Schools and college labs want a small robot arm that students build, program and take apart again. It stands on an ordinary desk, works beside a laptop and moves small objects such as wooden blocks and bottle caps. The product is a desktop robot arm with five axes and a gripper, sold from a catalogue as a kit at a middle price.

The maker produces robot construction kits. It can pay for tooling on one small, much-repeated piece and no more. The buyer does the assembly, with screwdrivers and a flat table.

Lessons last about an hour, indoors, with pick-and-place moves and pauses between them. The arm may be screwed to the desk. It is run from a computer's USB port, a plug-in radio module or a small controller board. Worn or broken pieces must be replaceable singly. Some schools will add decorative covers, which must come off without tools. Students also rebuild the arm with the maker's other kit pieces, so its links must share their hole pattern.

| Target | Value |
|---|---|
| Yearly volume | 400 |
| Payload at full reach | 100 g |
| Reach, base axis to held object | at least 400 mm |
| Objects held | up to 30 mm across |
| Travel of base and wrist roll | at least 300° |
| Travel of shoulder, elbow and wrist pitch | at least 150° |
| Joint speed without load | 360°/s |
| Mass of the arm | at most 850 g |
| Desk space for base and electronics | 250 × 200 mm |
| Supply | 12 V DC, 34 W |
| Kit hole pattern | four 2 mm screws on a 16.66 mm circle |

---

**What full reach asks of each joint**

The worst case is the arm stretched level with 100 g in the fingers. I lay out the links at 140 mm from shoulder to elbow, 163 mm to wrist pitch, 69.5 mm to the roll horn and 75 mm on to the held object. That makes 448 mm.

With estimated link masses, the shoulder must hold 9.81 × (0.114 × 0.105 + 0.108 × 0.25 + 0.078 × 0.34 + 0.12 × 0.41 + 0.1 × 0.448) ≈ 1.6 N m. The same sum gives about 0.9 N m at the elbow and 0.3 N m at the wrist.

The base must be screwed down. Unscrewed, the weight of arm and payload together would resist tipping with only about 8 N × 48 mm = 0.4 N m.

**Servos at the joints**

Stepper motors lose on mass: a common 42 mm stepper weighs about 280 g, and four of them already pass 850 g. Keeping the elbow and wrist-pitch motors in the base, with belts, would take only about 0.25 N m off the shoulder's 1.6 and add pulleys at every joint.

I use six geared smart servos, one at each joint, each with its own driver and encoder. All turn at 360°/s without load.

| Joint | Needs | Servo | Dynamic / static |
|---|---|---|---|
| Shoulder | 1.6 N m | high torque | 0.57 / 2.84 N m |
| Elbow | 0.9 N m | high torque | 0.57 / 2.84 N m |
| Wrist pitch | 0.3 N m | standard | 0.27 / 1.37 N m |
| Gripper | 0.27 N m | standard | 0.27 / 1.37 N m |

A standard servo at the shoulder could not even hold the arm, at 1.37 against 1.6 N m. Base and roll get standard servos. The base axis is vertical, so it only accelerates the arm.

The servos share a serial bus. Ordinary pulse-driven servos would need four separate leads past the shoulder; the bus needs one.

**A base that takes the tilt**

If the turntable sat only on the base servo's horn, the whole 1.6 N m would tilt the servo's small bearings. A 55 × 78 mm needle thrust bearing goes under the turntable instead. At its mean radius of 33 mm the near side carries 1.6 / 0.033 = 48 N. The turning parts and payload weigh about 6 N, so the horn holds the turntable down with 42 N. The servo hangs under the top plate, so this pull presses its case against the plate.

Horn and bearing must meet the turntable together. The bearing's seat is cut to a height of 2.15 mm from the plate's underside, where the servo also bears, so sheet thickness drops out. A shim of 0.1 to 0.5 mm, nominally 0.3 mm, takes up the rest.

Ring, top plate and turntable are routed from G10 glass-epoxy laminate. At 400 a year that needs no tooling, and one machine cuts outlines, grooves and recesses. Five 40 mm standoffs leave the 38.3 mm servo 3.7 mm above the desk.

**Links from a few repeated pieces**

A yoke straddles each pitch servo, with one cheek on the driving horn and one on an idler horn. A one-sided arm would hang 25 mm off the servo's middle and twist its output. The idler floats 0.4 mm each way, which lets the yoke on and absorbs its bending tolerance. Four screws at 8.33 mm radius pass the shoulder's torque: 1.6 / (4 × 0.00833) = 48 N each.

Yokes and servo brackets are 2 mm 5052 aluminium, laser-cut and bent twice. Three identical yokes and three identical brackets serve the arm; a wider bracket carries the gripper.

Between yoke and bracket runs a 16 × 14 mm carbon tube, 74 mm long, clamped in milled 6061 hubs. A folded channel would fix the angle between two joints at the brake. A clamped tube lets the builder set it. Carbon saves only about 4 g a tube over aluminium. The bore matters more: a lead's plug measures 12.4 × 4.8 mm, 13.3 mm across its corners, and passes through 14 mm.

**Fingers that turn together**

One servo moves both fingers through two equal gears. The servo has a second mounting pattern 25.4 mm behind its output, and the idle finger pivots there. Two 25-tooth, module 1 gears with a profile shift of 0.2 fit that distance. A sliding gripper would keep its jaws parallel, but needs guides.

At stall the splined gear sees 1,370 / 2.84 = 480 N on about 13 mm² of spline flank, or 37 MPa. That is too much for plastic over time, so this gear is aluminium. The idle one is acetal and runs dry on a steel bush.

Each finger is two toothed aluminium plates 18 mm apart with foam between them. At 50 mm from the pivots, 0.27 N m gives 0.27 / (2 × 0.05) = 2.7 N a finger. Holding 100 g then needs a friction coefficient of 0.18. A 30 mm block opens each finger about 17°, so the foam needs about 0.3 to stop it sliding out, and about 0.5 when 100 g hangs from a hand that points down.

**Covers**

Eleven small clips snap onto the legs of brackets and yokes, each with two magnets for a cover. At 4,400 a year this is the one piece worth a mould. It is ABS.

**Leads and electronics**

Four-wire leads chain the board to base, shoulder, elbow, pitch, roll and gripper. The two long ones run through the tubes and the rest loop freely. Half a turn of the roll axis takes an estimated 103 mm of lead, and its loop has 107 mm.

The board lies behind the base. Under the servo it would raise the whole arm and hide its sockets. A nylon carrier, printed in powder because 400 don't pay for a second mould, snaps onto two standoffs. A mast between ring and top plate takes the push of the plugs. A 3 A resettable fuse guards the leads. The board's USB socket, radio sockets and controller pins aren't in the model yet and must be drawn before release.

**Building and mending it**

1. Build ring, standoffs, board carrier and board, then hang the base servo under the top plate and fit the plate.
2. Fit the horn and bearing, choose the shim, then add turntable and bracket.
3. Build each tube link aside and thread its lead. Tighten the pinch screws with the edges of yoke and bracket on a flat table, which sets the axes parallel.
4. Add links and servos outward from the shoulder, then hand, gears and fingers. The elbow and gripper servos each get the plug that faces their bracket's web before they go in.
5. Snap on the clips and plug in the rest of the chain. Screw the stop button's box to the desk, plug it in between supply and board, and set the travel limits.

The shoulder, elbow and wrist-pitch servos come out after their ear and horn screws, without opening a tube clamp. The base servo comes out only after the turntable and top plate are off. Magnets are glued and board sockets soldered, so clip and board must come ready-made and are replaced whole.

**Check against the brief**

| Target | Verdict |
|---|---|
| 400 a year, middle price | one mould only; not costed, to be worked out before release |
| 100 g at full reach | held: 1.6 of 2.84 N m. Missed for continuous lifting, as shoulder, elbow and wrist pitch exceed their dynamic ratings; stronger servos needed, and short moves to be tested |
| Reach 400 mm | met, 448 mm |
| Objects to 30 mm | the fingers open far enough; grip on the foam to be tested |
| Travel | limits set at 360° and 180°; leads to be tested at both ends |
| 360°/s without load | met by the servos' rating |
| 850 g | met, about 720 g estimated, without the stop button on the desk |
| 250 × 200 mm | met, about 190 × 150 mm with the lead loops swinging, not counting the stop button at the desk's edge; buyer to be asked if its 68 × 68 mm counts |
| 12 V, 34 W | stall currents add up to 2.8 A, 33.6 W, leaving 0.4 W for board and radio, whose draw must be added; to be tested |
| Hole pattern | met on yokes, brackets and turntable |
| Covers off without tools | magnets provided; hold to be tested |

The supply's switch alone would be too little among students, so a latching stop button sits in the 12 V line, between the supply and the battery plug. Its box is screwed down at the desk's edge, with its nearest corner about 520 mm from the base axis. The fingertips end 12 mm beyond the held object's middle, so they sweep 448 + 12 = 460 mm. The button's contact is specified for 6 A, the adapter's full current.

The brief's lessons have pauses between moves, so an hour of such lifts with 100 g at full reach must be tested before release. Pauses don't raise a dynamic rating, though: shoulder, elbow and wrist pitch need servos rated above 1.6, 0.9 and 0.3 N m, whose mass and price must be checked against the brief, and a supply above 34 W, still to be asked of the buyer, as the present stall currents already add up to 33.6 W.

These weak spots stay open:

- There are no brakes, so the arm sinks when power goes, also when the stop button is pressed. Shoulder and elbow need brakes or balancing springs.
- Travel limits are settings, not hard stops, which must be added to guard the leads.
- The hand hangs from the roll servo's horn alone. Stretched level with 100 g, it tilts that servo's output with about 0.12 N m, which needs a load test.
- The roll lead has only about 4 mm to spare, on an estimate, so its loop must be lengthened.
- If the idle finger alone jams at stall, the acetal teeth see about 70 MPa, roughly their yield strength. The gear needs wider teeth, or the servo a lower current limit.
- The yoke's web is twisted by the joint's torque, most severely beside its cable windows. It needs a load test, and narrower windows if it yields.
- A 20 N push on the battery plug bends the carrier by an estimated 4 mm, so it must get a foot on the desk.

design.py (build123d, millimetres) builds the pieces and their assembly, and ends with product, the parts list, where each made piece names the folder of its shop programs. Part 1 of 2:

FILE: design.py
"""Desktop robot arm: five axes and a V gripper, moved by six smart servos on one serial bus."""

import math
from collections import defaultdict

from build123d import *


YAW, SHOULDER, ELBOW, PITCH, ROLL = -8, 26, -126.5, -49.5, -4

M2, M2_PITCH, M2_CLOSE, M2_CLEAR = 2, 0.4, 2.2, 2.4
M3, M3_PITCH, M3_CLOSE, M3_CLEAR = 3, 0.5, 3.2, 3.4
PATTERN_R = 8.33
CENTRE_HOLE = 8
SHEET, BEND_R = 2, 2
WIDTH, WAIST = 25, 22
EDGE_BREAK = 0.3
PITCHES = {M2: M2_PITCH, M3: M3_PITCH}
TAP_ROOM = 2.5  # pitches of drilled hole under a blind thread

# Smart servo: x from the output toward the motor, z toward the driving side
CASE_L, CASE_W, CASE_H, CASE_R, CASE_EDGE_R = 51, 25, 38.3, 2.5, 0.5
FACE = CASE_H / 2
STATION = 25.4  # from the output to the second hole pattern
CASE_MID = STATION / 2
MOUNT = 9.4  # half the square of mounting holes round each pattern
PAD_REACH = 3.5
MOUNT_DEPTHS = {M2: 5.5, M3: 7.5}
SEAT_D, SEAT_DEPTH = 10.5, 0.6
CASE_SCREW_X, CASE_SCREW_Y, CASE_SCREW_SINK = 16.6, 10.4, 2
FINS, FIN_PITCH, FIN_GAP, FIN_DEPTH, FIN_START = 6, 2.4, 1.2, 1, 15
SEAMS, SEAM = (-9.7, 10), 0.2
LIGHT_Z, LIGHT_H, LIGHT_WRAP, LIGHT_DEPTH = -13, 4, 4.3, 1.2
LABEL = 19
SOCKET_X, SOCKET_Z, SOCKET_WALL = 7.4, -7.8, 0.5
INSERT_D, INSERT_M3_D = 3.1, 4.4
SPLINE_TEETH, SPLINE_MAJOR, SPLINE_MINOR = 24, 5.9, 5.45  # 24-tooth hobby servo spline
SPLINE_TIGHT, SPLINE_PILOT = 0.02, 5.4  # horns and gear are a push fit, without lash
SPLINE_H, OUTPUT_H, OUTPUT_D, OUTPUT_SUNK = 3, 3.5, 6, 6

# Bus leads: Molex SPOX 5264 plugs and 5268 sockets, four ways at 2.5
WAYS, WAY_PITCH, WIRE_D, WIRE_PITCH = 4, 2.5, 1.3, 1.4
PLUG_W, PLUG_T, PLUG_IN, PLUG_OUT, PLUG_KEY = 11.4, 3.8, 3.5, 4.7, 1.2

# Horns, gears and their pivot: z from the servo's face
HORN_D, HORN_H, HORN_T, HORN_HUB_D = 21, 5.85, 4.5, 10
HORN_LIFT, HORN_LEAD_IN, SCREW_SEAT, SCREW_ROOM_D = 0.3, 0.6, 4.7, 6.5
BUSH_TOP, BUSH_CUP_D, BUSH_SEAT = 5.3, 5.8, 2.9  # the screw's head sinks into the bush, under the idler's face
BUSH_D, BUSH_FLANGE_D, BUSH_FLANGE_T, BUSH_ROOM_D, BUSH_PLAY = 7.5, 9, 0.7, 9.5, 0.08
HORN_FLOAT, GEAR_FLOAT = 0.4, 0.1  # each way on the bush: the idler horn gives way to the yoke, and takes up its bending tolerance
GEAR_TEETH, GEAR_MODULE, GEAR_SHIFT, GEAR_BACKLASH, PRESSURE_ANGLE = 25, 1, 0.2, 0.1, 20
GEAR_H = 7.3
GEAR_BOSS = 0.5  # carries the finger plate clear of the other gear's teeth

# Servo brackets and yokes: z from the outside of the web, or from the axis
EAR_HOLE, EAR_R, NOTCH, CORNER_R = 15.9, 3.1, 12, 1.5
BRACKET_PLAY = 0.15  # between each leg and the servo's pads, until the ear screws draw it in
BRACKET_HALF = FACE + BRACKET_PLAY
WAIST_RAMP, WAIST_FROM_LEG = 1.2, 6
CABLE_HOLE = 10
PLUG_WAY_L, PLUG_WAY_W, PLUG_WAY_R = 14.6, 6.6, 2.5  # a lead is drawn through a link with its plug on
HAND_WIDTH = WIDTH + STATION
HAND_HOLE, HAND_HOLE_X, HAND_SPARE_X = 7, 14.5, 21
CLIP_SLOT, CLIP_SLOT_FROM = 2.4, 4.2
YOKE_H, YOKE_HALF = 25.4, FACE + HORN_H + SHEET
WINDOW_W, WINDOW_Z, WINDOW_Y = 8, 12.5, 20
SPARE_Y = 15

# Links
TUBE_D, TUBE_L = 16, 74
TUBE_WALL = 1
HUB_D, HUB_H, HUB_BASE, HUB_FOOT_D, HUB_FLATS, SLIT = 20, 15, 6.5, 20.7, 17.5, 1
HUB_BORE, HUB_WAY, HUB_THREAD = 16.05, 12, 4.2
LUG_W, LUG_R, LUG_FILLET, PINCH_X = 8, 3.5, 2.2, 12.6
PINCH_Z = HUB_BASE + SLIT + LUG_R
LINK_END = YOKE_H + 2 * HUB_BASE + TUBE_L
SIDE_SEAT = EAR_HOLE + MOUNT  # web to axis, servo held by its flank
END_SEAT = SIDE_SEAT + STATION  # web to axis, servo held by its end

# Magnet clips, which hold the optional shells
CLIP_H, CLIP_STAND, CLIP_GAP, CLIP_WALL, CLIP_FLAT, CLIP_FROM_WEB = 5.4, 4.8, 2.2, 1.5, 19, 7.2
CLIP_FOOT, CLIP_BARB, CLIP_HOOK, CLIP_LEAD_IN, CLIP_PINCH = 1.2, 0.4, 1.8, 0.4, 0.1
CLIP_PLAY = 0.3  # behind the barbs, so that they drop in while the arms are still spread, and along the leg's waist
MAGNET_D, MAGNET_SPAN = 4, 12.7
MAGNET_T, MAGNET_PLAY = 1.5, 0.1

# Base
RING_R, RING_INNER_R, RING_T, ROOT_R, TIP_R = 41.5, 32, 2, 2, 1
FOOT_R, FOOT_TIP, FOOT_ROOT, FOOT_HOLE_R, FOOT_HOLE = 60, 8.5, 16, 53.5, 4
POSTS, POST_R, POST_LUG_R, POST_LUG_W = 5, 46.3, 51, 9.5
STANDOFF_L, STANDOFF_D, STANDOFF_AF, STANDOFF_END, STANDOFF_RAMP = 40, 5, 5.5, 4, 1
STANDOFF_THREAD = 8
COUNTERSINK_D, SUNK_HEAD_D, SUNK_HEAD_H = 6.3, 5.5, 1.65  # ISO 7046 M3 in its ISO 15065 countersink
PLATE_T, DISC_R, DISC_T, DISC_SPARE_Y, DISC_SPARE_D = 4, 42, 3, 24.5, 1.6
HORN_WAY, SPACER_D = 22, 4.5
SHIM_D, SHIM_T = 21, 0.3  # picked from 0.1 to 0.5 thick, so that the turntable meets the horn as it lies on the bearing
RECESS_D, RECESS_DEPTH = 43, 0.6  # sinks the servo's screw heads clear of the turntable
THRUST_BORE, THRUST_D, THRUST_T, RACE_T, RACE_PLAY = 55, 78, 3, 1, 0.3  # AXK 5578 with AS 5578 washers
PLATE_Z = RING_T + STANDOFF_L
DISC_Z = PLATE_Z + HORN_H + SHIM_T
RACE_Z = DISC_Z - THRUST_T - RACE_T

# Adapter board and its carrier
BOARD, BOARD_T, BOARD_R, BOARD_X, BOARD_Z = 64, 1.6, 3, 79, 16
BOARD_HOLES, BOARD_HOLE = (58, 49), 3.1  # Raspberry Pi hole pattern
PORT_XS, PORT_Y = (-15.5, 1, 17.5), 27.6
PORT_L, PORT_BACK = 7.9, 1.3
XT60_X, XT60_Y, XT60_L, XT60_W, XT60_H = 20, 6, 16, 15.6, 8.2  # XT60 battery plug
XT60_SPAN, XT60_PIN, XT60_CUP, XT60_PLAY = 7.2, 3.6, 5, 0.5
XT60_SLOT = 3.7  # each cup is soldered into a plated slot through the board
RADIO_X, RADIO_NOSE = -27, 6.5  # XBee through-hole module: its pin 1 on the board, and its nose ahead of that pin
RADIO_Z, RADIO_WAY, RADIO_WAY_R, RADIO_PLAY = 28, 14, 2, 0.8  # room to lower the module into its sockets
CARRIER_H, GRAB_D, BOSS_D, ARM_W = 8, 8.6, 7, 5
GRAB_MOUTH, GRAB_LEDGE, GRAB_LIP, GRAB_FLARE, GRAB_PLAY = 4.2, 1.5, 2, 3.6, 0.1
CARRIER_Z = RING_T + STANDOFF_END + STANDOFF_RAMP
TAPPING, TAPPING_PITCH, TAPPING_L, TAPPING_PILOT = 2.9, 1.1, 9.5, 2.3  # ST2.9 tapping screws
BOSS_H, TIE_W = 6, 8
MAST_X, MAST_T, MAST_W, MAST_R, MAST_PLAY = 43, 7, 10, 2.5, 0.3
PEG_HOLE, PEG_H, BUTTON_WAY = 4, 3.5, 2.5
RIB_END, RIB_T, RIB_GAP, RIB_ROOT, RIB_TIP = 88, 3.5, 3, 9, 3

# Stop button: its box stands at the desk's edge, beyond the 460 that the fingertips sweep
STOP_SPOT, STOP_BOX, STOP_BOX_H, STOP_BOX_R = (-300, -480), 68, 53, 5
STOP_STEM_D, STOP_SUNK, STOP_NECK = 22, 20, 14
STOP_HEAD_D, STOP_HEAD_H, STOP_HEAD_R = 40, 14, 3

# Fingers: y along the finger, x outward from its pivot
FINGER_L, FINGER_T, FINGER_ROOT_R, FINGER_CLEAR_R, FINGER_HEEL_R = 62, 1.5, 12.5, 19.5, 0.5
FINGER_BACK, FINGER_TIP_X = (8, 38), -3
JAW_X, JAW_FROM, JAW_TO, JAW_HOLLOW = -10, 18, 50, 5
TOOTH_PITCH, TOOTH_DEPTH = 2.4, 0.9
FINGER_POSTS, FINGER_POST_L = ((1.5, 26.5), (-4, 52)), 18
FINGER_POST_D = 6
PAD_X, PAD_HOLLOW, PAD_NICK = -12.65, 2, 0.6

LOW = (Align.CENTER, Align.CENTER, Align.MIN)
HIGH = (Align.CENTER, Align.CENTER, Align.MAX)
SIDES = (-1, 1)


def polar(radius, angle):
    return radius * math.cos(math.radians(angle)), radius * math.sin(math.radians(angle))


DIAMOND = [polar(PATTERN_R, a) for a in range(0, 360, 90)]
POST_ANGLES = [180 + 360 * k / POSTS for k in range(POSTS)]
POST_SPOTS = [polar(POST_R, a) for a in POST_ANGLES]
FOOT_ANGLES = range(45, 360, 90)
SUNK_SPOTS = [*POST_SPOTS, (MAST_X, 0)]
DISC_SPARES = [(a * PATTERN_R, b * DISC_SPARE_Y) for a in SIDES for b in SIDES]
BASE_SERVO_HOLES = [(x, side * MOUNT) for x in (-MOUNT, STATION - MOUNT) for side in SIDES]


def spline_points(tight=0):
    return [polar(((SPLINE_MINOR if k % 2 else SPLINE_MAJOR) - tight) / 2, 180 * k / SPLINE_TEETH) for k in range(2 * SPLINE_TEETH)]


def corners(sketch, inner, outer):
    """The vertices of a sketch that lie between two radii."""
    return [v for v in sketch.vertices() if inner < math.hypot(v.X, v.Y) < outer]


def blind_thread(d, depth):
    """A tapped hole below z = 0, with the tap drill's hole under it."""
    with BuildPart(mode=Mode.PRIVATE) as hole:
        Cylinder(d / 2, depth, align=HIGH)
        Cylinder((d - PITCHES[d]) / 2, depth + TAP_ROOM * PITCHES[d], align=HIGH)
    return hole.part


# ---------------------------------------------------------------- base


def post_lugs():
    """A lug for each standoff, and a round one for the mast of the board carrier."""
    with BuildSketch(mode=Mode.PRIVATE) as lugs:
        with PolarLocations(POST_LUG_R, POSTS, POST_ANGLES[0]):
            Rectangle(POST_LUG_R - RING_INNER_R - 2, POST_LUG_W, align=(Align.MAX, Align.CENTER))
        with Locations((MAST_X, 0)):
            Circle(POST_LUG_W / 2)
    return lugs.sketch


def make_base_ring():
    foot_root = math.sqrt(RING_R**2 - (FOOT_ROOT / 2) ** 2) - 1
    with BuildPart() as ring:
        with BuildSketch() as outline:
            Circle(RING_R)
            add(post_lugs())
            with PolarLocations(0, len(FOOT_ANGLES), FOOT_ANGLES[0]):
                Polygon((foot_root, -FOOT_ROOT / 2), (FOOT_R, -FOOT_TIP / 2), (FOOT_R, FOOT_TIP / 2), (foot_root, FOOT_ROOT / 2), align=None)
            crotches, tips = corners(outline, POST_LUG_R, POST_LUG_R + 0.15), corners(outline, POST_LUG_R + 0.15, 2 * FOOT_R)
            fillet(tips, TIP_R)
            fillet(crotches + ring_roots(outline), ROOT_R)
            Circle(RING_INNER_R, mode=Mode.SUBTRACT)
        extrude(amount=RING_T)
        with PolarLocations(FOOT_HOLE_R, len(FOOT_ANGLES), FOOT_ANGLES[0]):
            Hole(FOOT_HOLE / 2)
        with Locations(Plane.XY.rotated((180, 0, 0))), Locations(*SUNK_SPOTS):
            CounterSinkHole(M3_CLEAR / 2, COUNTERSINK_D / 2, counter_sink_angle=90)
    return ring.part


def ring_roots(outline):
    """Where lugs and feet meet the rim."""
    return corners(outline, RING_R - 0.01, RING_R + 0.01)


def race_groove():
    with BuildSketch(mode=Mode.PRIVATE) as groove:
        Circle((THRUST_D + RACE_PLAY) / 2)
        Circle((THRUST_BORE - RACE_PLAY) / 2, mode=Mode.SUBTRACT)
    return groove.sketch


def make_top_plate():
    with BuildPart() as plate:
        with BuildSketch() as outline:
            Circle(RING_R)
            add(post_lugs())
            fillet(corners(outline, POST_LUG_R, 2 * POST_LUG_R), TIP_R)
            fillet(ring_roots(outline), ROOT_R)
        extrude(amount=PLATE_T)
        with BuildSketch(Plane.XY.offset(RACE_Z - PLATE_Z)):
            add(race_groove())
        extrude(amount=PLATE_T, mode=Mode.SUBTRACT)
        with Locations((0, 0, PLATE_T)):
            CounterBoreHole(HORN_WAY / 2, RECESS_D / 2, RECESS_DEPTH)
        with Locations(*POST_SPOTS):
            Hole(M3_CLEAR / 2)
        with Locations(*BASE_SERVO_HOLES):
            Hole(M2_CLOSE / 2)
        with Locations((MAST_X, 0)):
            Hole(PEG_HOLE / 2)
    return plate.part


def make_turntable():
    with BuildPart() as disc:
        Cylinder(DISC_R, DISC_T, align=LOW)
        with BuildSketch():
            add(race_groove())
        extrude(amount=RACE_T, mode=Mode.SUBTRACT)
        Hole(CENTRE_HOLE / 2)
        with Locations(*DIAMOND):
            Hole(M2_CLOSE / 2)
        with Locations(*DISC_SPARES):
            Hole(DISC_SPARE_D / 2)
    return disc.part


def make_horn_shim():
    with BuildPart() as shim:
        with BuildSketch():
            Circle(SHIM_D / 2)
            Circle(CENTRE_HOLE / 2, mode=Mode.SUBTRACT)
            with Locations(*DIAMOND):
                Circle(M2_CLOSE / 2, mode=Mode.SUBTRACT)
        extrude(amount=SHIM_T)
    return shim.part


REAR_POSTS = [spot for spot in POST_SPOTS if spot[0] > 0]
BOARD_BOSSES = [(BOARD_X - BOARD_HOLES[0] / 2, math.copysign(BOARD_HOLES[1] / 2, y)) for _, y in REAR_POSTS]


def make_board_carrier():
    """Two jaws snap on the rear standoffs. The mast between them is screwed to the base ring and pegged into the top plate,
    and takes the pull and the leverage of the plugs; the board is screwed to two bosses and lies on two ribs. z from the desk."""
    boss_x, mast_top, bore = BOARD_BOSSES[0][0], PLATE_Z - MAST_PLAY, STANDOFF_D / 2 + GRAB_PLAY
    with BuildPart() as carrier:
        with BuildSketch(Plane.XY.offset(CARRIER_Z)):
            with Locations(*REAR_POSTS):
                Circle(GRAB_D / 2)
        extrude(amount=CARRIER_H)
        with BuildSketch(Plane.XY.offset(BOARD_Z - BOSS_H)):
            for (jaw_x, jaw_y), boss in zip(REAR_POSTS, BOARD_BOSSES):
                SlotArc(Edge.make_line((jaw_x + GRAB_D / 2, jaw_y), boss), ARM_W)
        extrude(amount=CARRIER_Z + CARRIER_H - BOARD_Z + BOSS_H)
        # the tie from boss to boss
        with Locations((boss_x, 0, BOARD_Z)):
            Box(TIE_W, BOARD_HOLES[1], BOSS_H, align=(Align.MAX, Align.CENTER, Align.MAX))
        with Locations(*[(*boss, BOARD_Z) for boss in BOARD_BOSSES]):
            Cylinder(BOSS_D / 2, BOSS_H, align=HIGH)
            Hole(TAPPING_PILOT / 2)
        # the mast with its peg
        with BuildSketch(Plane.XY.offset(RING_T)):
            with Locations((MAST_X, 0)):
                RectangleRounded(MAST_T, MAST_W, MAST_R)
        extrude(amount=mast_top - RING_T)
        with Locations((MAST_X, 0, mast_top)):
            Cylinder((PEG_HOLE - MAST_PLAY) / 2, PEG_H, align=LOW)
        chamfer(carrier.edges().sort_by(Axis.Z)[-1], 2 * EDGE_BREAK)
        # a radio module's nose overhangs the board, and lies in a hollow of the mast
        with BuildSketch(Plane.XZ):
            with Locations((BOARD_X + RADIO_X - RADIO_NOSE - RADIO_PLAY, RADIO_Z)):
                RectangleRounded(MAST_T, RADIO_WAY, RADIO_WAY_R, align=(Align.MIN, Align.CENTER))
        extrude(amount=MAST_W, both=True, mode=Mode.SUBTRACT)
        # the ribs
        with BuildSketch(Plane.XZ.offset(RIB_GAP / 2), Plane.XZ.offset(-RIB_GAP / 2 - RIB_T)):
            Polygon((MAST_X, BOARD_Z), (MAST_X, BOARD_Z - RIB_ROOT), (boss_x, BOARD_Z - RIB_ROOT), (RIB_END, BOARD_Z - RIB_TIP), (RIB_END, BOARD_Z), align=None)
        extrude(amount=RIB_T)
        # the pilot hole of the mast's screw
        with Locations((MAST_X, 0, RING_T)):
            Cylinder(TAPPING_PILOT / 2, TAPPING_L - RING_T + TAPPING_PITCH, align=LOW, mode=Mode.SUBTRACT)
        # a wire reaches the base servo's button between the ribs
        with BuildSketch(Plane.YZ):
            with Locations((0, PLATE_Z - FACE + SEAMS[0])):
                Circle(BUTTON_WAY / 2)
        extrude(amount=boss_x, mode=Mode.SUBTRACT)
        # the jaws' bores, each with two barbs behind a flared mouth
        with BuildSketch():
            with Locations(*REAR_POSTS):
                Circle(bore)
                half = [(0, bore), (-GRAB_LEDGE, bore), (-GRAB_LEDGE, GRAB_MOUTH / 2), (-GRAB_LIP, GRAB_MOUTH / 2), (-GRAB_D / 2, GRAB_FLARE)]
                Polygon(*half, *[(x, -y) for x, y in reversed(half)], align=None)
        extrude(amount=BOARD_Z, mode=Mode.SUBTRACT)
    return carrier.part


def board_outline():
    """The battery plug lies in the notch, and bears on its end."""
    with BuildSketch(mode=Mode.PRIVATE) as outline:
        RectangleRounded(BOARD, BOARD, BOARD_R)
        with Locations((XT60_X, XT60_Y)):
            RectangleRounded(BOARD, XT60_W + 2 * XT60_PLAY, XT60_PLAY, align=(Align.MIN, Align.CENTER), mode=Mode.SUBTRACT)
    return outline.sketch


def make_adapter_board():
    with BuildPart() as board:
        with BuildSketch():
            add(board_outline())
            with Locations((XT60_X - XT60_CUP / 2, XT60_Y)), GridLocations(0, XT60_SPAN, 1, 2):
                SlotCenterToCenter(XT60_CUP, XT60_SLOT, mode=Mode.SUBTRACT)
            with GridLocations(*BOARD_HOLES, 2, 2):
                Circle(BOARD_HOLE / 2, mode=Mode.SUBTRACT)
        extrude(amount=BOARD_T)
    return board.part


# ---------------------------------------------------------------- brackets and yokes


def channel_section(half, height):
    """A bent U about the y-z origin, its web on z = 0 and its legs up."""
    with BuildSketch(mode=Mode.PRIVATE) as section:
        RectangleRounded(2 * half, 4 * height, BEND_R + SHEET, align=(Align.CENTER, Align.MIN))
        with Locations((0, SHEET)):
            RectangleRounded(2 * (half - SHEET), 4 * height, BEND_R, align=(Align.CENTER, Align.MIN), mode=Mode.SUBTRACT)
        Rectangle(2 * half, height, align=(Align.CENTER, Align.MIN), mode=Mode.INTERSECT)
    return section.sketch


def waist(width, length):
    """A shallow notch in each edge of a strip that runs along y."""
    depth, floor, mouth = (WIDTH - WAIST) / 2, length / 2, length / 2 + WAIST_RAMP
    with BuildSketch(mode=Mode.PRIVATE) as notches:
        with PolarLocations(width / 2, 2):
            Polygon((0, -mouth), (0, mouth), (-depth, floor), (-depth, -floor), align=None)
    return notches.sketch


def clip_waist(width):
    """The seat of a magnet clip on a leg; y from the outside of the web."""
    return Pos(0, CLIP_FROM_WEB) * waist(width, CLIP_H + CLIP_PLAY)


def bracket_leg(width, slotted):
    """A leg with an ear at each end; y from the outside of the web."""
    ear_x, top = width / 2 - EAR_R, EAR_HOLE + EAR_R
    with BuildSketch(mode=Mode.PRIVATE) as leg:
        Rectangle(width, top, align=(Align.CENTER, Align.MIN))
        with Locations((0, NOTCH)):
            Rectangle(2 * (ear_x - EAR_R), top, align=(Align.CENTER, Align.MIN), mode=Mode.SUBTRACT)
        fillet(leg.vertices().group_by(Axis.Y)[-1], CORNER_R)
        fillet(leg.vertices().filter_by_position(Axis.Y, NOTCH - 0.01, NOTCH + 0.01), CORNER_R)
        with Locations((-ear_x, EAR_HOLE), (ear_x, EAR_HOLE)):
            Circle(M2_CLEAR / 2, mode=Mode.SUBTRACT)
        add(clip_waist(width), mode=Mode.SUBTRACT)
        if slotted:
            with Locations(((width - WIDTH - WAIST - CLIP_SLOT) / 2, CLIP_SLOT_FROM)):
                RectangleRounded(CLIP_SLOT, top, 0.5, align=(Align.CENTER, Align.MIN), mode=Mode.SUBTRACT)
    return leg.sketch


def plug_way(angle):
    """A slot between the four screws of the hole pattern."""
    with BuildSketch(mode=Mode.PRIVATE) as slot:
        RectangleRounded(PLUG_WAY_L, PLUG_WAY_W, PLUG_WAY_R, rotation=angle)
    return slot.sketch


def web_cuts(half, width, on_tube=True, spare_y=None):
    """The holes and the waist of a web."""
    with BuildSketch(mode=Mode.PRIVATE) as cuts:
        Circle(CABLE_HOLE / 2)
        with Locations(*DIAMOND):
            Circle(M2_CLOSE / 2)
        if on_tube:
            add(plug_way(45))
        else:
            with PolarLocations(HAND_HOLE_X, 2):
                Circle(HAND_HOLE / 2)
            with PolarLocations(HAND_SPARE_X, 2):
                Circle(M2_CLOSE / 2)
        if spare_y:
            with GridLocations(2 * PATTERN_R, 2 * spare_y, 2, 2):
                Circle(M2_CLOSE / 2)
        add(waist(width, 2 * (half - WAIST_FROM_LEG)))
    return cuts.sketch


def bracket(width, slotted):
    with BuildPart() as part:
        with BuildSketch(Plane.YZ):
            add(channel_section(BRACKET_HALF, EAR_HOLE + EAR_R))
        extrude(amount=width / 2, both=True)
        with BuildSketch(Plane.XZ):
            add(bracket_leg(width, slotted))
        extrude(amount=CASE_H, both=True, mode=Mode.INTERSECT)
        with BuildSketch():
            add(web_cuts(BRACKET_HALF, width, on_tube=not slotted))
        extrude(amount=SHEET, mode=Mode.SUBTRACT)
    return part.part


def make_servo_bracket():
    return bracket(WIDTH, slotted=False)


def make_hand_bracket():
    return bracket(HAND_WIDTH, slotted=True)


def yoke_cheek():
    """A cheek with the horn's hole pattern; y from the outside of the web."""
    with BuildSketch(mode=Mode.PRIVATE) as cheek:
        Rectangle(WIDTH, YOKE_H, align=(Align.CENTER, Align.MIN))
        with Locations((0, YOKE_H)):
            Circle(WIDTH / 2)
            Circle(CENTRE_HOLE / 2, mode=Mode.SUBTRACT)
            with PolarLocations(PATTERN_R, 8):
                Circle(M2_CLOSE / 2, mode=Mode.SUBTRACT)
        add(clip_waist(WIDTH), mode=Mode.SUBTRACT)
    return cheek.sketch


def make_yoke():
    with BuildPart() as yoke:
        with BuildSketch(Plane.YZ):
            add(channel_section(YOKE_HALF, YOKE_H + WIDTH))
        extrude(amount=WIDTH / 2, both=True)
        with BuildSketch(Plane.XZ):
            add(yoke_cheek())
        extrude(amount=2 * YOKE_HALF, both=True, mode=Mode.INTERSECT)
        with BuildSketch():
            add(web_cuts(YOKE_HALF, WIDTH, spare_y=SPARE_Y))
        extrude(amount=SHEET, mode=Mode.SUBTRACT)
        # a cable window runs through each bend
        reach = YOKE_H - WINDOW_Z
        with BuildPart(mode=Mode.PRIVATE) as window:
            with Locations((0, WINDOW_Y, reach)):
                Box(WINDOW_W, reach, 2 * reach, align=(Align.CENTER, Align.MIN, Align.MAX))
            with BuildSketch(Plane.XY.offset(reach)):
                with Locations((0, WINDOW_Y)):
                    RectangleRounded(WINDOW_W, 2 * reach, CORNER_R, align=(Align.CENTER, Align.MIN))
            extrude(amount=-2 * reach, mode=Mode.INTERSECT)
            with BuildSketch(Plane.XZ):
                RectangleRounded(WINDOW_W, 2 * reach, CORNER_R)
            extrude(amount=-2 * YOKE_HALF, mode=Mode.INTERSECT)
        add(window.part, mode=Mode.SUBTRACT)
        add(window.part, rotation=(0, 0, 180), mode=Mode.SUBTRACT)
    return yoke.part


def hub_outline():
    """The ring with the pinch lug, seen along the tube."""
    with BuildSketch(mode=Mode.PRIVATE) as outline:
        Circle(HUB_D / 2)
        Rectangle(PINCH_X + LUG_R, LUG_W, align=(Align.MIN, Align.CENTER))
        fillet(corners(outline, HUB_D / 2 - 0.01, HUB_D / 2 + 0.01), LUG_FILLET)
    return outline.sketch


def hub_foot():
    with BuildSketch(mode=Mode.PRIVATE) as foot:
        Circle(HUB_FOOT_D / 2)
        Rectangle(HUB_FLATS, HUB_FLATS, rotation=45, mode=Mode.INTERSECT)
        fillet([v for v in foot.vertices() if abs(v.Y) > 0.01], CORNER_R)
    return foot.sketch


def make_clamp_hub():
    with BuildPart() as hub:
        with BuildSketch(Plane.XY.offset(HUB_BASE)):
            add(hub_outline())
        extrude(amount=PINCH_Z + LUG_R - HUB_BASE)
        with BuildSketch(Plane.XZ):
            with Locations((PINCH_X, PINCH_Z)):
                Rectangle(2 * LUG_R, HUB_H, align=(Align.MIN, Align.CENTER))
                Circle(LUG_R, mode=Mode.SUBTRACT)
        extrude(amount=HUB_D, both=True, mode=Mode.SUBTRACT)
        with Locations((0, 0, HUB_BASE)):
            Cylinder(HUB_D / 2, HUB_H - HUB_BASE, align=LOW)
        with BuildSketch():
            add(hub_foot())
            add(plug_way(-45), mode=Mode.SUBTRACT)
        extrude(amount=HUB_BASE)
        with Locations((0, 0, HUB_H)):
            CounterBoreHole(HUB_WAY / 2, HUB_BORE / 2, HUB_H - HUB_BASE)
        chamfer(hub.edges().group_by(Axis.Z)[-1].sort_by(SortBy.RADIUS)[0], EDGE_BREAK)
        # the cross slit frees half of the ring, and the long slit lets the pinch screw close it
        with Locations((0, 0, HUB_BASE)):
            Box(HUB_D, 2 * HUB_D, SLIT, align=(Align.MIN, Align.CENTER, Align.MIN), mode=Mode.SUBTRACT)
            Box(HUB_D, SLIT, HUB_H, align=(Align.MIN, Align.CENTER, Align.MIN), mode=Mode.SUBTRACT)
        with BuildSketch(Plane.XZ):
            with Locations((PINCH_X, PINCH_Z)):
                Circle(M2 / 2)
        extrude(amount=-LUG_W, mode=Mode.SUBTRACT)
        with BuildSketch(Plane.XZ):
            with Locations((PINCH_X, PINCH_Z)):
                Circle(M2_CLOSE / 2)
        extrude(amount=LUG_W, mode=Mode.SUBTRACT)
        with Locations(Rot(180, 0, 0)), Locations(*DIAMOND):
            add(blind_thread(M2, HUB_THREAD), mode=Mode.SUBTRACT)
    return hub.part


def make_magnet_clip():
    """A bridge over the waist of a bracket's leg, whose outer face is y = 0; a lead can pass under it."""
    inner, under = WAIST / 2 - CLIP_PINCH, -SHEET - CLIP_PLAY
    outer, foot = inner + CLIP_WALL, WAIST / 2 - CLIP_FOOT
    with BuildPart() as clip:
        with BuildSketch():
            with BuildLine():
                Line((0, CLIP_STAND), (CLIP_FLAT / 2, CLIP_STAND))
                TangentArc((CLIP_FLAT / 2, CLIP_STAND), (outer, CLIP_STAND - outer + CLIP_FLAT / 2), tangent=(1, 0))
                Polyline((outer, CLIP_STAND - outer + CLIP_FLAT / 2), (outer, under - CLIP_HOOK), (inner + CLIP_LEAD_IN, under - CLIP_HOOK), (inner - CLIP_BARB, under - EDGE_BREAK),
                         (inner - CLIP_BARB, under), (inner, under), (inner, 0), (foot, 0), (foot - 1, CLIP_GAP), (0, CLIP_GAP), (0, CLIP_STAND))
            make_face()
            mirror(about=Plane.YZ)
        extrude(amount=CLIP_H / 2, both=True)
        with BuildSketch(Plane.XZ.offset(-CLIP_STAND)):
            with GridLocations(MAGNET_SPAN, 0, 2, 1):
                Circle((MAGNET_D + MAGNET_PLAY) / 2)
        extrude(amount=MAGNET_T, mode=Mode.SUBTRACT)
    return clip.part


# ---------------------------------------------------------------- horns, gears and fingers


def wheel_foot(play):
    """Where the hub ends: over the case on an output, in the case's seat on a pivot bush."""
    return HORN_LIFT if play is None else play - SEAT_DEPTH


def wheel(rim, top, play=None, boss=0):
    """A horn or gear on the hole pattern: splined to an output, or bored to turn on a pivot bush with that end play each way."""
    foot = wheel_foot(play)
    with BuildPart() as part:
        with BuildSketch(Plane.XY.offset(top - boss)):
            add(rim)
        extrude(amount=-HORN_T)
        if boss:
            with Locations((0, 0, top)):
                Cylinder(HORN_D / 2, boss, align=HIGH)
        if len(rim.edges()) == 1:
            chamfer(part.edges().sort_by(Axis.Z)[-1], HORN_LEAD_IN)
            chamfer(part.edges().sort_by(Axis.Z)[0], EDGE_BREAK)
        with Locations((0, 0, foot)):
            Cylinder(HORN_HUB_D / 2, top - foot, align=LOW)
        with Locations((0, 0, top)):
            if play is None:
                CounterBoreHole(M3_CLOSE / 2, SCREW_ROOM_D / 2, top - SCREW_SEAT)
            else:
                CounterBoreHole(BUSH_D / 2, BUSH_ROOM_D / 2, top - BUSH_TOP + BUSH_FLANGE_T + play)
            with Locations(*DIAMOND):
                Hole(M2 / 2)
        with Locations((0, 0, foot)):
            mouth = (SPLINE_PILOT if play is None else BUSH_D) / 2
            Cone(mouth + EDGE_BREAK, mouth, EDGE_BREAK, align=LOW, mode=Mode.SUBTRACT)
        if play is None:
            Cylinder(SPLINE_PILOT / 2, OUTPUT_H, align=LOW, mode=Mode.SUBTRACT)
            with BuildSketch():
                Polygon(*spline_points(SPLINE_TIGHT), align=None)
            extrude(amount=SPLINE_H, mode=Mode.SUBTRACT)
    return part.part


def horn_rim():
    with BuildSketch(mode=Mode.PRIVATE) as rim:
        Circle(HORN_D / 2)
    return rim.sketch


GEAR_TIP_R = GEAR_MODULE * (GEAR_TEETH / 2 + 1 + GEAR_SHIFT)


def gear_rim():
    """Involute teeth, the first on +x."""
    pitch_r, alpha = GEAR_MODULE * GEAR_TEETH / 2, math.radians(PRESSURE_ANGLE)
    base_r, root_r = pitch_r * math.cos(alpha), GEAR_TIP_R - 2.25 * GEAR_MODULE
    thickness = GEAR_MODULE * (math.pi / 2 + 2 * GEAR_SHIFT * math.tan(alpha)) - GEAR_BACKLASH

    def flank(radius, centre, side):
        roll = math.acos(min(base_r / radius, 1))
        half = thickness / (2 * pitch_r) + math.tan(alpha) - alpha - math.tan(roll) + roll
        return polar(radius, centre + side * math.degrees(half))

    with BuildSketch(mode=Mode.PRIVATE) as rim:
        with BuildLine():
            step = 360 / GEAR_TEETH
            for centre in (k * step for k in range(GEAR_TEETH)):
                for side in SIDES:
                    ThreePointArc(*[flank(r, centre, side) for r in (root_r, pitch_r, GEAR_TIP_R)])
                ThreePointArc(flank(GEAR_TIP_R, centre, -1), polar(GEAR_TIP_R, centre), flank(GEAR_TIP_R, centre, 1))
                ThreePointArc(flank(root_r, centre, 1), polar(root_r, centre + step / 2), flank(root_r, centre + step, -1))
        make_face()
    return rim.sketch


def make_drive_gear():
    return wheel(gear_rim(), GEAR_H, boss=GEAR_BOSS)


def make_idler_gear():
    return wheel(gear_rim(), GEAR_H, GEAR_FLOAT, GEAR_BOSS)


def make_pivot_bush():
    with BuildPart() as bush:
        with Locations((0, 0, BUSH_TOP)):
            Cylinder(BUSH_FLANGE_D / 2, BUSH_FLANGE_T, align=HIGH)
            Cylinder((BUSH_D - BUSH_PLAY) / 2, BUSH_TOP + SEAT_DEPTH, align=HIGH)
        chamfer(bush.edges().sort_by(Axis.Z)[0], EDGE_BREAK)
        with Locations((0, 0, BUSH_TOP)):
            CounterBoreHole(M3_CLOSE / 2, BUSH_CUP_D / 2, BUSH_TOP - BUSH_SEAT)
    return bush.part


def jaw_edge(x, hollow):
    """The gripping side of a finger, from root to tip: a hollow for round things, then straight."""
    return Wire([Edge.make_three_point_arc((x, JAW_FROM), (x + hollow, (JAW_FROM + JAW_TO) / 2), (x, JAW_TO)), Edge.make_line((x, JAW_TO), (x, FINGER_L))])


def finger_outline():
    edge = jaw_edge(JAW_X, JAW_HOLLOW)
    flanks = 2 * round(edge.length / TOOTH_PITCH)
    teeth = [edge @ (k / flanks) + Vector(TOOTH_DEPTH * (k % 2), 0) for k in range(flanks + 1)]
    with BuildSketch(mode=Mode.PRIVATE) as outline:
        with BuildLine():
            ThreePointArc((-FINGER_ROOT_R, 0), (0, -FINGER_ROOT_R), (FINGER_ROOT_R, 0))
            ThreePointArc((FINGER_ROOT_R, 0), FINGER_BACK, (FINGER_TIP_X, FINGER_L))
            Polyline((-FINGER_ROOT_R, 0), *teeth, (FINGER_TIP_X, FINGER_L))
        make_face()
        fillet(outline.vertices().sort_by_distance((FINGER_TIP_X, FINGER_L))[0], CORNER_R)
        with Locations(*FINGER_POSTS):
            Circle(M3_CLOSE / 2, mode=Mode.SUBTRACT)
    return outline.sketch


def make_finger_plate():
    with BuildPart() as plate:
        with BuildSketch():
            add(finger_outline())
            Circle(CENTRE_HOLE / 2, mode=Mode.SUBTRACT)
            with Locations(*DIAMOND):
                Circle(M2_CLOSE / 2, mode=Mode.SUBTRACT)
        extrude(amount=FINGER_T)
    return plate.part


def make_finger_cover():
    with BuildPart() as cover:
        with BuildSketch() as outline:
            add(finger_outline())
            Circle(FINGER_CLEAR_R, mode=Mode.SUBTRACT)
            inner, *_, outer = sorted(corners(outline, FINGER_CLEAR_R - 0.01, FINGER_CLEAR_R + 0.01), key=lambda v: v.X)
            fillet(inner, FINGER_HEEL_R)
            fillet(outline.vertices().sort_by_distance(outer)[0], CORNER_R)
        extrude(amount=FINGER_T)
    return cover.part


def make_grip_pad():
    with BuildPart() as pad:
        with BuildSketch():
            with BuildLine():
                add(jaw_edge(PAD_X, PAD_HOLLOW))
                Line((PAD_X, FINGER_L), (FINGER_TIP_X, FINGER_L))
                ThreePointArc((FINGER_ROOT_R, 0), FINGER_BACK, (FINGER_TIP_X, FINGER_L))
                Polyline((PAD_X, JAW_FROM), (PAD_X, 0), (FINGER_ROOT_R, 0))
            make_face()
            Circle(FINGER_CLEAR_R, mode=Mode.SUBTRACT)
            with Locations(FINGER_BACK):
                RegularPolygon(PAD_NICK, 4, mode=Mode.SUBTRACT)
            with Locations(*FINGER_POSTS):
                Circle(FINGER_POST_D / 2, mode=Mode.SUBTRACT)
        extrude(amount=FINGER_POST_L)
    return pad.part


# ---------------------------------------------------------------- bought parts


def servo_holes():
    """Every tapped hole of the case: x, y, z of its mouth, the side that it opens to, and its thread."""
    holes = []
    for side in SIDES:
        for station in (0, STATION):
            holes += [(station + a * MOUNT, b * MOUNT, side * (FACE - SHEET), side, M2) for a in SIDES for b in SIDES]
            if station or side < 0:
                holes += [(station + x, y, side * FACE, side, M2) for x, y in DIAMOND]
                holes.append((station, 0, side * (FACE - SEAT_DEPTH), side, M3))
    return holes


def socket_place(side):
    """A bus socket in a flank of the case: z points out of its mouth."""
    return Plane((SOCKET_X, side * CASE_W / 2, SOCKET_Z), x_dir=(-side, 0, 0), z_dir=(0, side, 0)).location


def case_skin(depth):
    """A band of that depth round the case."""
    with BuildSketch(mode=Mode.PRIVATE) as band:
        with Locations((CASE_MID, 0)):
            RectangleRounded(CASE_L, CASE_W, CASE_R)
            RectangleRounded(CASE_L - 2 * depth, CASE_W - 2 * depth, CASE_R - depth, mode=Mode.SUBTRACT)
    return band.sketch


def make_light_bar():
    with BuildPart() as bar:
        with BuildSketch(Plane.XY.offset(LIGHT_Z)):
            add(case_skin(LIGHT_DEPTH))
            with Locations((CASE_MID - CASE_L / 2, 0)):
                Rectangle(2 * LIGHT_WRAP, CASE_L, mode=Mode.INTERSECT)
        extrude(amount=LIGHT_H / 2, both=True)
    return bar.part


def make_servo_case(inserts):
    front, rear = CASE_MID - CASE_L / 2, CASE_MID + CASE_L / 2
    light = make_light_bar()
    pad = STATION - 2 * (MOUNT - PAD_REACH)
    with BuildPart() as case:
        with BuildSketch() as plan:
            with Locations((CASE_MID, 0)):
                RectangleRounded(CASE_L, CASE_W, CASE_R)
        extrude(amount=FACE - SHEET, both=True)
        fillet(case.edges().filter_by(Plane.XY), CASE_EDGE_R)
        # the faces stand over sunk pads, which take the brackets' ears flush; the rounded edges lead a bracket on
        with BuildPart() as faces:
            with BuildSketch():
                add(plan.sketch)
                with Locations((CASE_MID, 0)), GridLocations(STATION, STATION, 3, 2):
                    RectangleRounded(pad, pad, CORNER_R, mode=Mode.SUBTRACT)
            extrude(amount=FACE, both=True)
            fillet(faces.edges().filter_by(Plane.XY), CASE_EDGE_R)
        with Locations((0, 0, -FACE), (STATION, 0, -FACE), (STATION, 0, FACE)):
            Cylinder(SEAT_D / 2, 2 * SEAT_DEPTH, mode=Mode.SUBTRACT)
        with Locations((0, 0, FACE)):
            Cylinder(OUTPUT_D / 2 + 0.03, OUTPUT_SUNK, align=HIGH, mode=Mode.SUBTRACT)
        # the four screws that close the case
        with Locations((CASE_MID, 0, -FACE)), GridLocations(2 * CASE_SCREW_X, 2 * CASE_SCREW_Y, 2, 2):
            Cylinder(2.3, CASE_SCREW_SINK, align=LOW, mode=Mode.SUBTRACT)
            with Locations(Pos(0, 0, CASE_SCREW_SINK) * Rot(180, 0, 0)):
                add(pan_head(3.6, 1.5))
        # cooling grooves, seams, label field and button
        with BuildSketch(*[Plane.XY.offset((k - (FINS - 1) / 2) * FIN_PITCH) for k in range(FINS)]):
            add(case_skin(FIN_DEPTH))
            with Locations((FIN_START, 0)):
                Rectangle(CASE_L, CASE_L, align=(Align.MIN, Align.CENTER), mode=Mode.INTERSECT)
        extrude(amount=FIN_GAP / 2, both=True, mode=Mode.SUBTRACT)
        with BuildSketch(*[Plane.XY.offset(z) for z in SEAMS]):
            add(case_skin(SEAM))
        extrude(amount=SEAM, mode=Mode.SUBTRACT)
        with Locations((front, 0, 0)):
            Box(3 * SEAM, LABEL, LABEL + 1, mode=Mode.SUBTRACT)
        with BuildSketch(Plane.YZ.offset(rear)):
            with Locations((0, SEAMS[0])):
                RectangleRounded(4.6, 3, 0.8)
                RectangleRounded(3.4, 1.8, 0.4, mode=Mode.SUBTRACT)
        extrude(amount=-1, mode=Mode.SUBTRACT)
        add(light, mode=Mode.SUBTRACT)
        with Locations(*[socket_place(side) for side in SIDES]):
            Box(PLUG_W + 2 * SOCKET_WALL, PLUG_T + 2 * SOCKET_WALL, PLUG_IN + SOCKET_WALL, align=HIGH, mode=Mode.SUBTRACT)
        for thread, insert in ((M2, INSERT_D), (M3, INSERT_M3_D)):
            with Locations(*[Pos(x, y, z) * Rot(90 - 90 * side, 0, 0) for x, y, z, side, d in servo_holes() if d == thread]):
                Cylinder((insert if inserts else thread) / 2, MOUNT_DEPTHS[thread], align=HIGH, mode=Mode.SUBTRACT)
    return case.part


def make_servo_inserts():
    with BuildPart() as inserts:
        for thread, insert in ((M2, INSERT_D), (M3, INSERT_M3_D)):
            with Locations(*[Pos(x, y, z) * Rot(90 - 90 * side, 0, 0) for x, y, z, side, d in servo_holes() if d == thread]):
                Cylinder(insert / 2, MOUNT_DEPTHS[thread], align=HIGH)
                Cylinder(thread / 2, MOUNT_DEPTHS[thread], align=HIGH, mode=Mode.SUBTRACT)
    return inserts.part


def make_servo_output():
    with BuildPart() as output:
        Cylinder(OUTPUT_D / 2, OUTPUT_SUNK, align=HIGH)
        with BuildSketch():
            Polygon(*spline_points(), align=None)
        extrude(amount=SPLINE_H)
        Cylinder(SPLINE_MINOR / 2 - 0.1, OUTPUT_H, align=LOW)
        with Locations((0, 0, OUTPUT_H)):
            Hole(M3 / 2, OUTPUT_SUNK)
    return output.part


def plug_section():
    """Two cut corners key the plug."""
    with BuildSketch(mode=Mode.PRIVATE) as section:
        Rectangle(PLUG_W, PLUG_T)
        chamfer(section.vertices().group_by(Axis.Y)[-1], PLUG_KEY)
    return section.sketch


def make_socket(length):
    with BuildPart() as socket:
        Box(PLUG_W + 2 * SOCKET_WALL, PLUG_T + 2 * SOCKET_WALL, length, align=HIGH)
        with BuildSketch():
            add(plug_section())
        extrude(amount=-PLUG_IN, mode=Mode.SUBTRACT)
        with Locations((0, 0, -PLUG_IN)), GridLocations(WAY_PITCH, 0, WAYS, 1):
            Cylinder(0.35, PLUG_IN - 0.5, align=LOW)
    return socket.part


def make_servo_sockets():
    socket = make_socket(PLUG_IN + SOCKET_WALL)
    with BuildPart() as sockets:
        with Locations(*[socket_place(side) for side in SIDES]):
            add(socket)
    return sockets.part


def make_plug():
    with BuildPart() as plug:
        with BuildSketch():
            add(plug_section())
        extrude(amount=-PLUG_IN)
        Box(PLUG_W, PLUG_T, PLUG_OUT, align=LOW)
        with Locations((0, 0, PLUG_OUT)):
            Box(PLUG_W + 2 * SOCKET_WALL, PLUG_T + 2 * SOCKET_WALL, 1.2, align=HIGH)
            with GridLocations(WAY_PITCH, 0, WAYS, 1):
                Box(1.8, 2.4, 0.6, align=HIGH, mode=Mode.SUBTRACT)
        with Locations((0, 0, -PLUG_IN)), GridLocations(WAY_PITCH, 0, WAYS, 1):
            Cylinder(0.35, PLUG_IN - 0.3, align=LOW, mode=Mode.SUBTRACT)
    return plug.part


def make_battery_plug():
    """XT60 in the board's notch: its mouth faces +x, and its two solder cups point to -x."""
    with BuildPart() as plug:
        with BuildSketch(Plane.YZ) as shell:
            Rectangle(XT60_W, XT60_H)
            chamfer(shell.vertices().group_by(Axis.X)[0], 2.4)
        extrude(amount=XT60_L)
        with BuildSketch(Plane.YZ.offset(XT60_L)):
            add(shell.sketch_local)
            offset(amount=-0.9)
        extrude(amount=-XT60_L / 2, mode=Mode.SUBTRACT)
        with BuildSketch(Plane.YZ.offset(-XT60_CUP)):
            with GridLocations(XT60_SPAN, 0, 2, 1):
                Circle(XT60_PIN / 2)
        extrude(amount=XT60_CUP + XT60_L - 1)
    return plug.part


def make_stop_box():
    with BuildPart() as box:
        with BuildSketch():
            RectangleRounded(STOP_BOX, STOP_BOX, STOP_BOX_R)
        extrude(amount=STOP_BOX_H)
        with Locations((0, 0, STOP_BOX_H)):
            Cylinder(STOP_STEM_D / 2, STOP_SUNK, align=HIGH, mode=Mode.SUBTRACT)
    return box.part


def make_stop_button():
    with BuildPart() as button:
        Cylinder(STOP_STEM_D / 2, STOP_SUNK + STOP_NECK, align=LOW)
        with Locations((0, 0, STOP_SUNK + STOP_NECK)):
            Cylinder(STOP_HEAD_D / 2, STOP_HEAD_H, align=LOW)
        fillet(button.edges().sort_by(Axis.Z)[-1], STOP_HEAD_R)
    return button.part


def make_drive_horn():
    return wheel(horn_rim(), HORN_H)


def make_idler_horn():
    return wheel(horn_rim(), HORN_H, HORN_FLOAT)


def make_standoff():
    with BuildPart() as standoff:
        with BuildSketch():
            RegularPolygon(STANDOFF_AF / 2, 6, major_radius=False)
        extrude(amount=STANDOFF_L)
        with BuildSketch(Plane.XZ):
            shank, run = STANDOFF_D / 2, STANDOFF_RAMP
            Polygon((shank, STANDOFF_END + run), (shank + run, STANDOFF_END), (shank + run, STANDOFF_L - STANDOFF_END), (shank, STANDOFF_L - STANDOFF_END - run), align=None)
        revolve(axis=Axis.Z, mode=Mode.SUBTRACT)
        with Locations(Rot(180, 0, 0), Pos(0, 0, STANDOFF_L)):
            add(blind_thread(M3, STANDOFF_THREAD), mode=Mode.SUBTRACT)
    return standoff.part


def make_finger_post():
    with BuildPart() as post:
        Cylinder(FINGER_POST_D / 2, FINGER_POST_L, align=LOW)
        chamfer(post.edges().filter_by(GeomType.CIRCLE), EDGE_BREAK)
        Hole(M3 / 2)
    return post.part


def make_tube():
    with BuildPart() as tube:
        Cylinder(TUBE_D / 2, TUBE_L, align=LOW)
        Hole(TUBE_D / 2 - TUBE_WALL)
    return tube.part


def make_ring(bore, outside, height):
    with BuildPart() as ring:
        Cylinder(outside / 2, height, align=LOW)
        Hole(bore / 2)
    return ring.part


def make_needle_cage():
    needles, needle_l = 36, 7
    with BuildPart() as cage:
        with Locations((0, 0, THRUST_T / 2)):
            Cylinder(THRUST_D / 2, THRUST_T - 0.6)
            Cylinder(THRUST_BORE / 2, THRUST_T, mode=Mode.SUBTRACT)
            with PolarLocations((THRUST_D + THRUST_BORE) / 4, needles):
                Cylinder(THRUST_T / 2, needle_l, rotation=(0, 90, 0))
    return cage.part


def make_magnet():
    with BuildPart() as magnet:
        Cylinder(MAGNET_D / 2, MAGNET_T, align=LOW)
        chamfer(magnet.edges().filter_by(GeomType.CIRCLE), 0.15)
    return magnet.part


def cross_recess(d):
    with BuildSketch(mode=Mode.PRIVATE) as cross:
        Rectangle(0.52 * d, 0.13 * d)
        Rectangle(0.13 * d, 0.52 * d)
    return cross.sketch


def pan_head(d, height):
    with BuildPart(mode=Mode.PRIVATE) as head:
        Cylinder(d / 2, height, align=LOW)
        fillet(head.edges().sort_by(Axis.Z)[-1], 0.55 * height)
        with BuildSketch(Plane.XY.offset(height)):
            add(cross_recess(d))
        extrude(amount=-0.7 * height, mode=Mode.SUBTRACT)
    return head.part


def make_pan_screw(d, length):
    head = pan_head(*{M2: (4, 1.6), M3: (5.6, 2.4), TAPPING: (5.5, 2.3)}[d])
    with BuildPart() as screw:
        add(head)
        Cylinder(d / 2, length, align=HIGH)
    return screw.part


def make_countersunk_screw(d, length):
    with BuildPart() as screw:
        Cone(M3 / 2, COUNTERSINK_D / 2, SUNK_HEAD_H, align=HIGH)
        Cylinder(SUNK_HEAD_D / 2, SUNK_HEAD_H, align=HIGH, mode=Mode.INTERSECT)
        Cylinder(d / 2, length, align=HIGH)
        with BuildSketch():
            add(cross_recess(SUNK_HEAD_D))
        extrude(amount=-1, mode=Mode.SUBTRACT)
    return screw.part


# ---------------------------------------------------------------- links and servos in their places

FLIP = Rot(180, 0, 0)
BASE = Location()
TURRET = Rot(0, 0, YAW) * Pos(0, 0, DISC_Z)
UPPER = TURRET * Pos(0, 0, DISC_T + END_SEAT) * Rot(0, SHOULDER, 0)
FORE = UPPER * Pos(-STATION, 0, LINK_END + SIDE_SEAT) * Rot(0, ELBOW, 0)
WRIST = FORE * Pos(0, 0, LINK_END + END_SEAT) * Rot(0, PITCH, 0)
HAND = WRIST * Pos(0, 0, YOKE_H + CASE_H + HORN_H) * Rot(0, 0, ROLL)
FRAMES = {"base": BASE, "turret": TURRET, "upper arm": UPPER, "forearm": FORE, "wrist": WRIST, "hand": HAND}


def frame(origin, x, z):
    return Plane(origin, x_dir=x, z_dir=z).location


X, Y, Z = Vector(1, 0, 0), Vector(0, 1, 0), Vector(0, 0, 1)
J1 = Pos(0, 0, PLATE_Z - FACE)
J2 = TURRET * frame((0, 0, DISC_T + END_SEAT), -Z, Y)
J3 = UPPER * frame((-STATION, 0, LINK_END + SIDE_SEAT), X, Y)
J4 = FORE * frame((0, 0, LINK_END + END_SEAT), -Z, Y)
J5 = WRIST * frame((0, 0, YOKE_H + FACE), -Y, Z)
GRIP = HAND * frame((0, CASE_MID, SIDE_SEAT), -Y, -X)

BOARD_PLACE = Pos(BOARD_X, 0, BOARD_Z)
PORTS = [BOARD_PLACE * frame((x, side * (PORT_Y + PORT_L - PORT_BACK), BOARD_T + PLUG_T / 2 + SOCKET_WALL), -side * X, side * Y) for side in SIDES for x in PORT_XS]

places, bodies, joins = defaultdict(list), defaultdict(list), []


def fit(piece, body, *spots):
    """Places copies of a piece on a body, and gives their names."""
    names = [f"{piece}-{len(places[piece]) + k + 1}" for k in range(len(spots))]
    places[piece] += spots
    bodies[body] += names
    return names


def way(place, sign=1):
    return list(place.z_axis.direction * sign)


def put(names, direction=None, travel=15):
    return {"put": names, "from": direction, "travel": travel} if direction else {"put": names}


def group(name, steps, direction, travel):
    """Steps that are built aside, and then put in as one."""
    return [{"group": name, "steps": steps}, put(["@" + name], direction, travel)]


def screws(piece, body, place, spots=((0, 0),)):
    """Screws with their heads on the x-y plane of place; those in metal are set with thread lock."""
    return put(fit(piece, body, *[place * Pos(*spot) for spot in spots]), way(place))


def servo(kind, place, case_body, output_body, turned):
    """One servo unit; turned is the frame of its output."""
    fittings = ["sockets", "light bar"] + ["inserts"] * (kind == "HT1")
    return fit(f"{kind} case", case_body, place) + fit(f"{kind} output", output_body, turned) + [fit(f"{kind} {part}", case_body, place)[0] for part in fittings]


def ear_screws(body, seat, width):
    ear_x = width / 2 - EAR_R
    return [screws("Screw M2x6", body, seat * frame((0, side * BRACKET_HALF, EAR_HOLE), X, side * Y), [(-ear_x, 0), (ear_x, 0)]) for side in SIDES]


def clips(body, holder, seat, half, sides=SIDES):
    """Magnet clips on the legs of a bracket or yoke whose web is seat."""
    steps = []
    for side in sides:
        place = seat * Rot(0, 0, 90 - 90 * side) * Pos(0, half, CLIP_FROM_WEB)
        out = list(place.y_axis.direction)
        clip = fit("Magnet clip", body, place)
        magnets = fit("Magnet", body, *[place * frame((end * MAGNET_SPAN / 2, CLIP_STAND - MAGNET_T, 0), X, Y) for end in SIDES])
        joins.extend([magnet, clip[0], "glue"] for magnet in magnets)
        joins.append(clip + holder + ["snap"])
        steps += group(clip[0].lower().replace("-", " "), [put(clip), put(magnets, out, 5)], out, 8)
    return steps


def drive_wheel(piece, body, face):
    return [put(fit(piece, body, face), way(face)), screws("Centre screw M3x6", body, face * Pos(0, 0, SCREW_SEAT))]


def idler_wheel(piece, body, case_body, face):
    return [put(fit(piece, body, face), way(face)), put(fit("Pivot bush", case_body, face), way(face)), screws("Centre screw M3x10", case_body, face * Pos(0, 0, BUSH_SEAT))]


def horn_face(link, side):
    """The servo's face beside a yoke's cheek: the driving side is +y."""
    return link * frame((0, side * FACE, 0), X, side * Y)


def straddle(body, case_body, link_steps):
    """The drive horn is pushed onto its spline and the idler is screwed on; the link's yoke slides over their chamfers,
    and the other screws go in through its cheeks."""
    link, cheek = FRAMES[body], Pos(0, 0, HORN_H + SHEET)
    drive, drive_screw = drive_wheel("Drive horn", body, horn_face(link, 1))
    return [drive, *idler_wheel("Idler horn", body, case_body, horn_face(link, -1)), *group(body, link_steps, way(link), 40), drive_screw,
            screws("Screw M2x6", body, horn_face(link, 1) * cheek, DIAMOND), screws("Screw M2x6", body, horn_face(link, -1) * cheek, DIAMOND[::2])]


def tube_link(body, case_body, lug_turn):
    """Yoke, hub, tube, hub and servo bracket, built aside and set over the horns.
    The pinch screws are tightened with the edges of yoke and bracket lying on a flat plate, which sets the two axes parallel."""
    link = FRAMES[body]
    web, seat = link * Pos(0, 0, YOKE_H) * FLIP, link * Pos(0, 0, LINK_END)
    hub_places = [link * Rot(0, 0, lug_turn) * end for end in (Pos(0, 0, YOKE_H), Pos(0, 0, LINK_END) * FLIP)]
    hubs, tube = fit("Clamp hub", body, *hub_places), fit("Tube", body, link * Pos(0, 0, YOKE_H + HUB_BASE))
    joins.extend([hub, tube[0], "clamp"] for hub in hubs)
    yoke, holder = fit("Yoke", body, web), fit("Servo bracket", body, seat)
    steps = [put(yoke), put(hubs[:1], way(link)), screws("Screw M2x5", body, web * Pos(0, 0, SHEET), DIAMOND), put(tube, way(link)), put(hubs[1:], way(link)),
             put(holder, way(link)), screws("Screw M2x5", body, seat * Pos(0, 0, SHEET), DIAMOND)]
    steps += [screws("Screw M2x8", body, hub * frame((PINCH_X, -LUG_W / 2, PINCH_Z), X, -Y)) for hub in hub_places]
    return straddle(body, case_body, steps) + clips(body, yoke, web, YOKE_HALF) + clips(body, holder, seat, BRACKET_HALF), seat


def finger(body, gear_face, outward):
    """Plate, posts, foam and cover on a gear; outward is the side of the servo's x that the finger opens to."""
    def layer(z, thickness):
        return gear_face * (Pos(0, 0, z) if outward > 0 else Pos(0, 0, z + thickness) * Rot(0, 180, 0))

    spots, floor = [(outward * x, y) for x, y in FINGER_POSTS], GEAR_H - FINGER_POST_L
    outside, down = gear_face * Pos(0, 0, GEAR_H + FINGER_T), way(gear_face, -1)
    steps = [put(fit("Finger plate", body, layer(GEAR_H, FINGER_T))), put(fit("Finger post", body, *[gear_face * Pos(x, y, floor) for x, y in spots]), down), screws("Screw M3x6", body, outside, spots)]
    steps.append(put(fit("Grip pad", body, layer(floor, FINGER_POST_L)), down, 25))
    steps += [put(fit("Finger cover", body, layer(floor - FINGER_T, FINGER_T)), down), screws("Screw M3x6", body, gear_face * Pos(0, 0, floor - FINGER_T) * Rot(0, 180, 0), [(-x, y) for x, y in spots])]
    return group(body, steps, way(gear_face), 30) + [screws("Screw M2x6", body, outside, DIAMOND)]


def plug_into(body, place, socket):
    names = fit("Bus plug", body, place)
    joins.append([names[0], socket, "press"])  # held by its contacts and friction lock
    return put(names, way(place), PLUG_IN + 1)


def plug(body, place, unit, side):
    """A plug in one flank of a servo."""
    return plug_into(body, place * socket_place(side), unit[2])


def lead(start, stations, end):
    """A flat four-wire lead that joins each way of one plug to the same way of the other.
    A station is a body, a point in its frame, and optionally the way across the lead there."""
    ends = [(body, (place * Pos(0, 0, PLUG_OUT)).position, place.x_axis.direction) for body, place in (start, end)]
    path = [ends[0]] + [(body, (FRAMES[body] * Pos(*spot)).position, (Location(FRAMES[body].position * -1) * FRAMES[body] * Pos(across[0])).position if across else None) for body, spot, *across in stations] + [ends[1]]
    runs = [(b[1] - a[1]) for a, b in zip(path, path[1:])]
    headings = [start[1].z_axis.direction] + [(a.normalized() * b.length + b.normalized() * a.length).normalized() for a, b in zip(runs, runs[1:])] + [-end[1].z_axis.direction]
    wires, across = [[] for _ in range(WAYS)], path[0][2]
    for k, ((body, spot, given), heading) in enumerate(zip(path, headings)):
        across = across - heading * across.dot(heading)
        if given is not None:
            given = given - heading * given.dot(heading)
            across = given if k == len(path) - 1 else given * math.copysign(1, given.dot(across))
        across = across.normalized()
        pitch = WIRE_PITCH if 0 < k < len(path) - 1 else WAY_PITCH
        for n, wire in enumerate(wires):
            wire.append([body, list(spot + across * pitch * (n - (WAYS - 1) / 2)), list(heading)])
    return [{"d": WIRE_D, "finish": "black plastic", "through": wire} for wire in wires]


def into_tube(body):
    """From outside the driving cheek, through its window and along the tube."""
    return [(body, (0, 30, 10), X), (body, (0, 25.7, 14.6), X), (body, (0, 17, 19), X), (body, (0, 5, 19.8), X), (body, (0, 0.5, 25), X), (body, (0, 0, 34), X)]


if __name__ == "__main__":
    UP = [0, 0, 1]

    # Base cage and board
    standoffs = [Pos(x, y, RING_T) * Rot(0, 0, angle) for (x, y), angle in zip(POST_SPOTS, POST_ANGLES)]
    order = [put(fit("Base ring", "base", BASE)), put(fit("Standoff", "base", *standoffs), UP), screws("Countersunk screw M3x8", "base", FLIP, POST_SPOTS)]
    order += [put(fit("Board carrier", "base", BASE), [1, 0, 0]), screws("Mast screw", "base", FLIP, [(MAST_X, 0)])]
    joins += [["Board carrier-1", f"Standoff-{POST_SPOTS.index(jaw) + 1}", "snap"] for jaw in REAR_POSTS]
    board, ports = fit("Adapter board", "base", BOARD_PLACE), fit("Bus socket", "base", *PORTS)
    battery_plug = fit("Battery plug", "base", BOARD_PLACE * Pos(XT60_X, XT60_Y, BOARD_T))
    joins += [[name, board[0], "solder"] for name in ports + battery_plug]
    order += group("board", [put(board), put(ports + battery_plug, UP)], UP, 40)
    order.append(screws("Tapping screw", "base", Pos(0, 0, BOARD_Z + BOARD_T), BOARD_BOSSES))
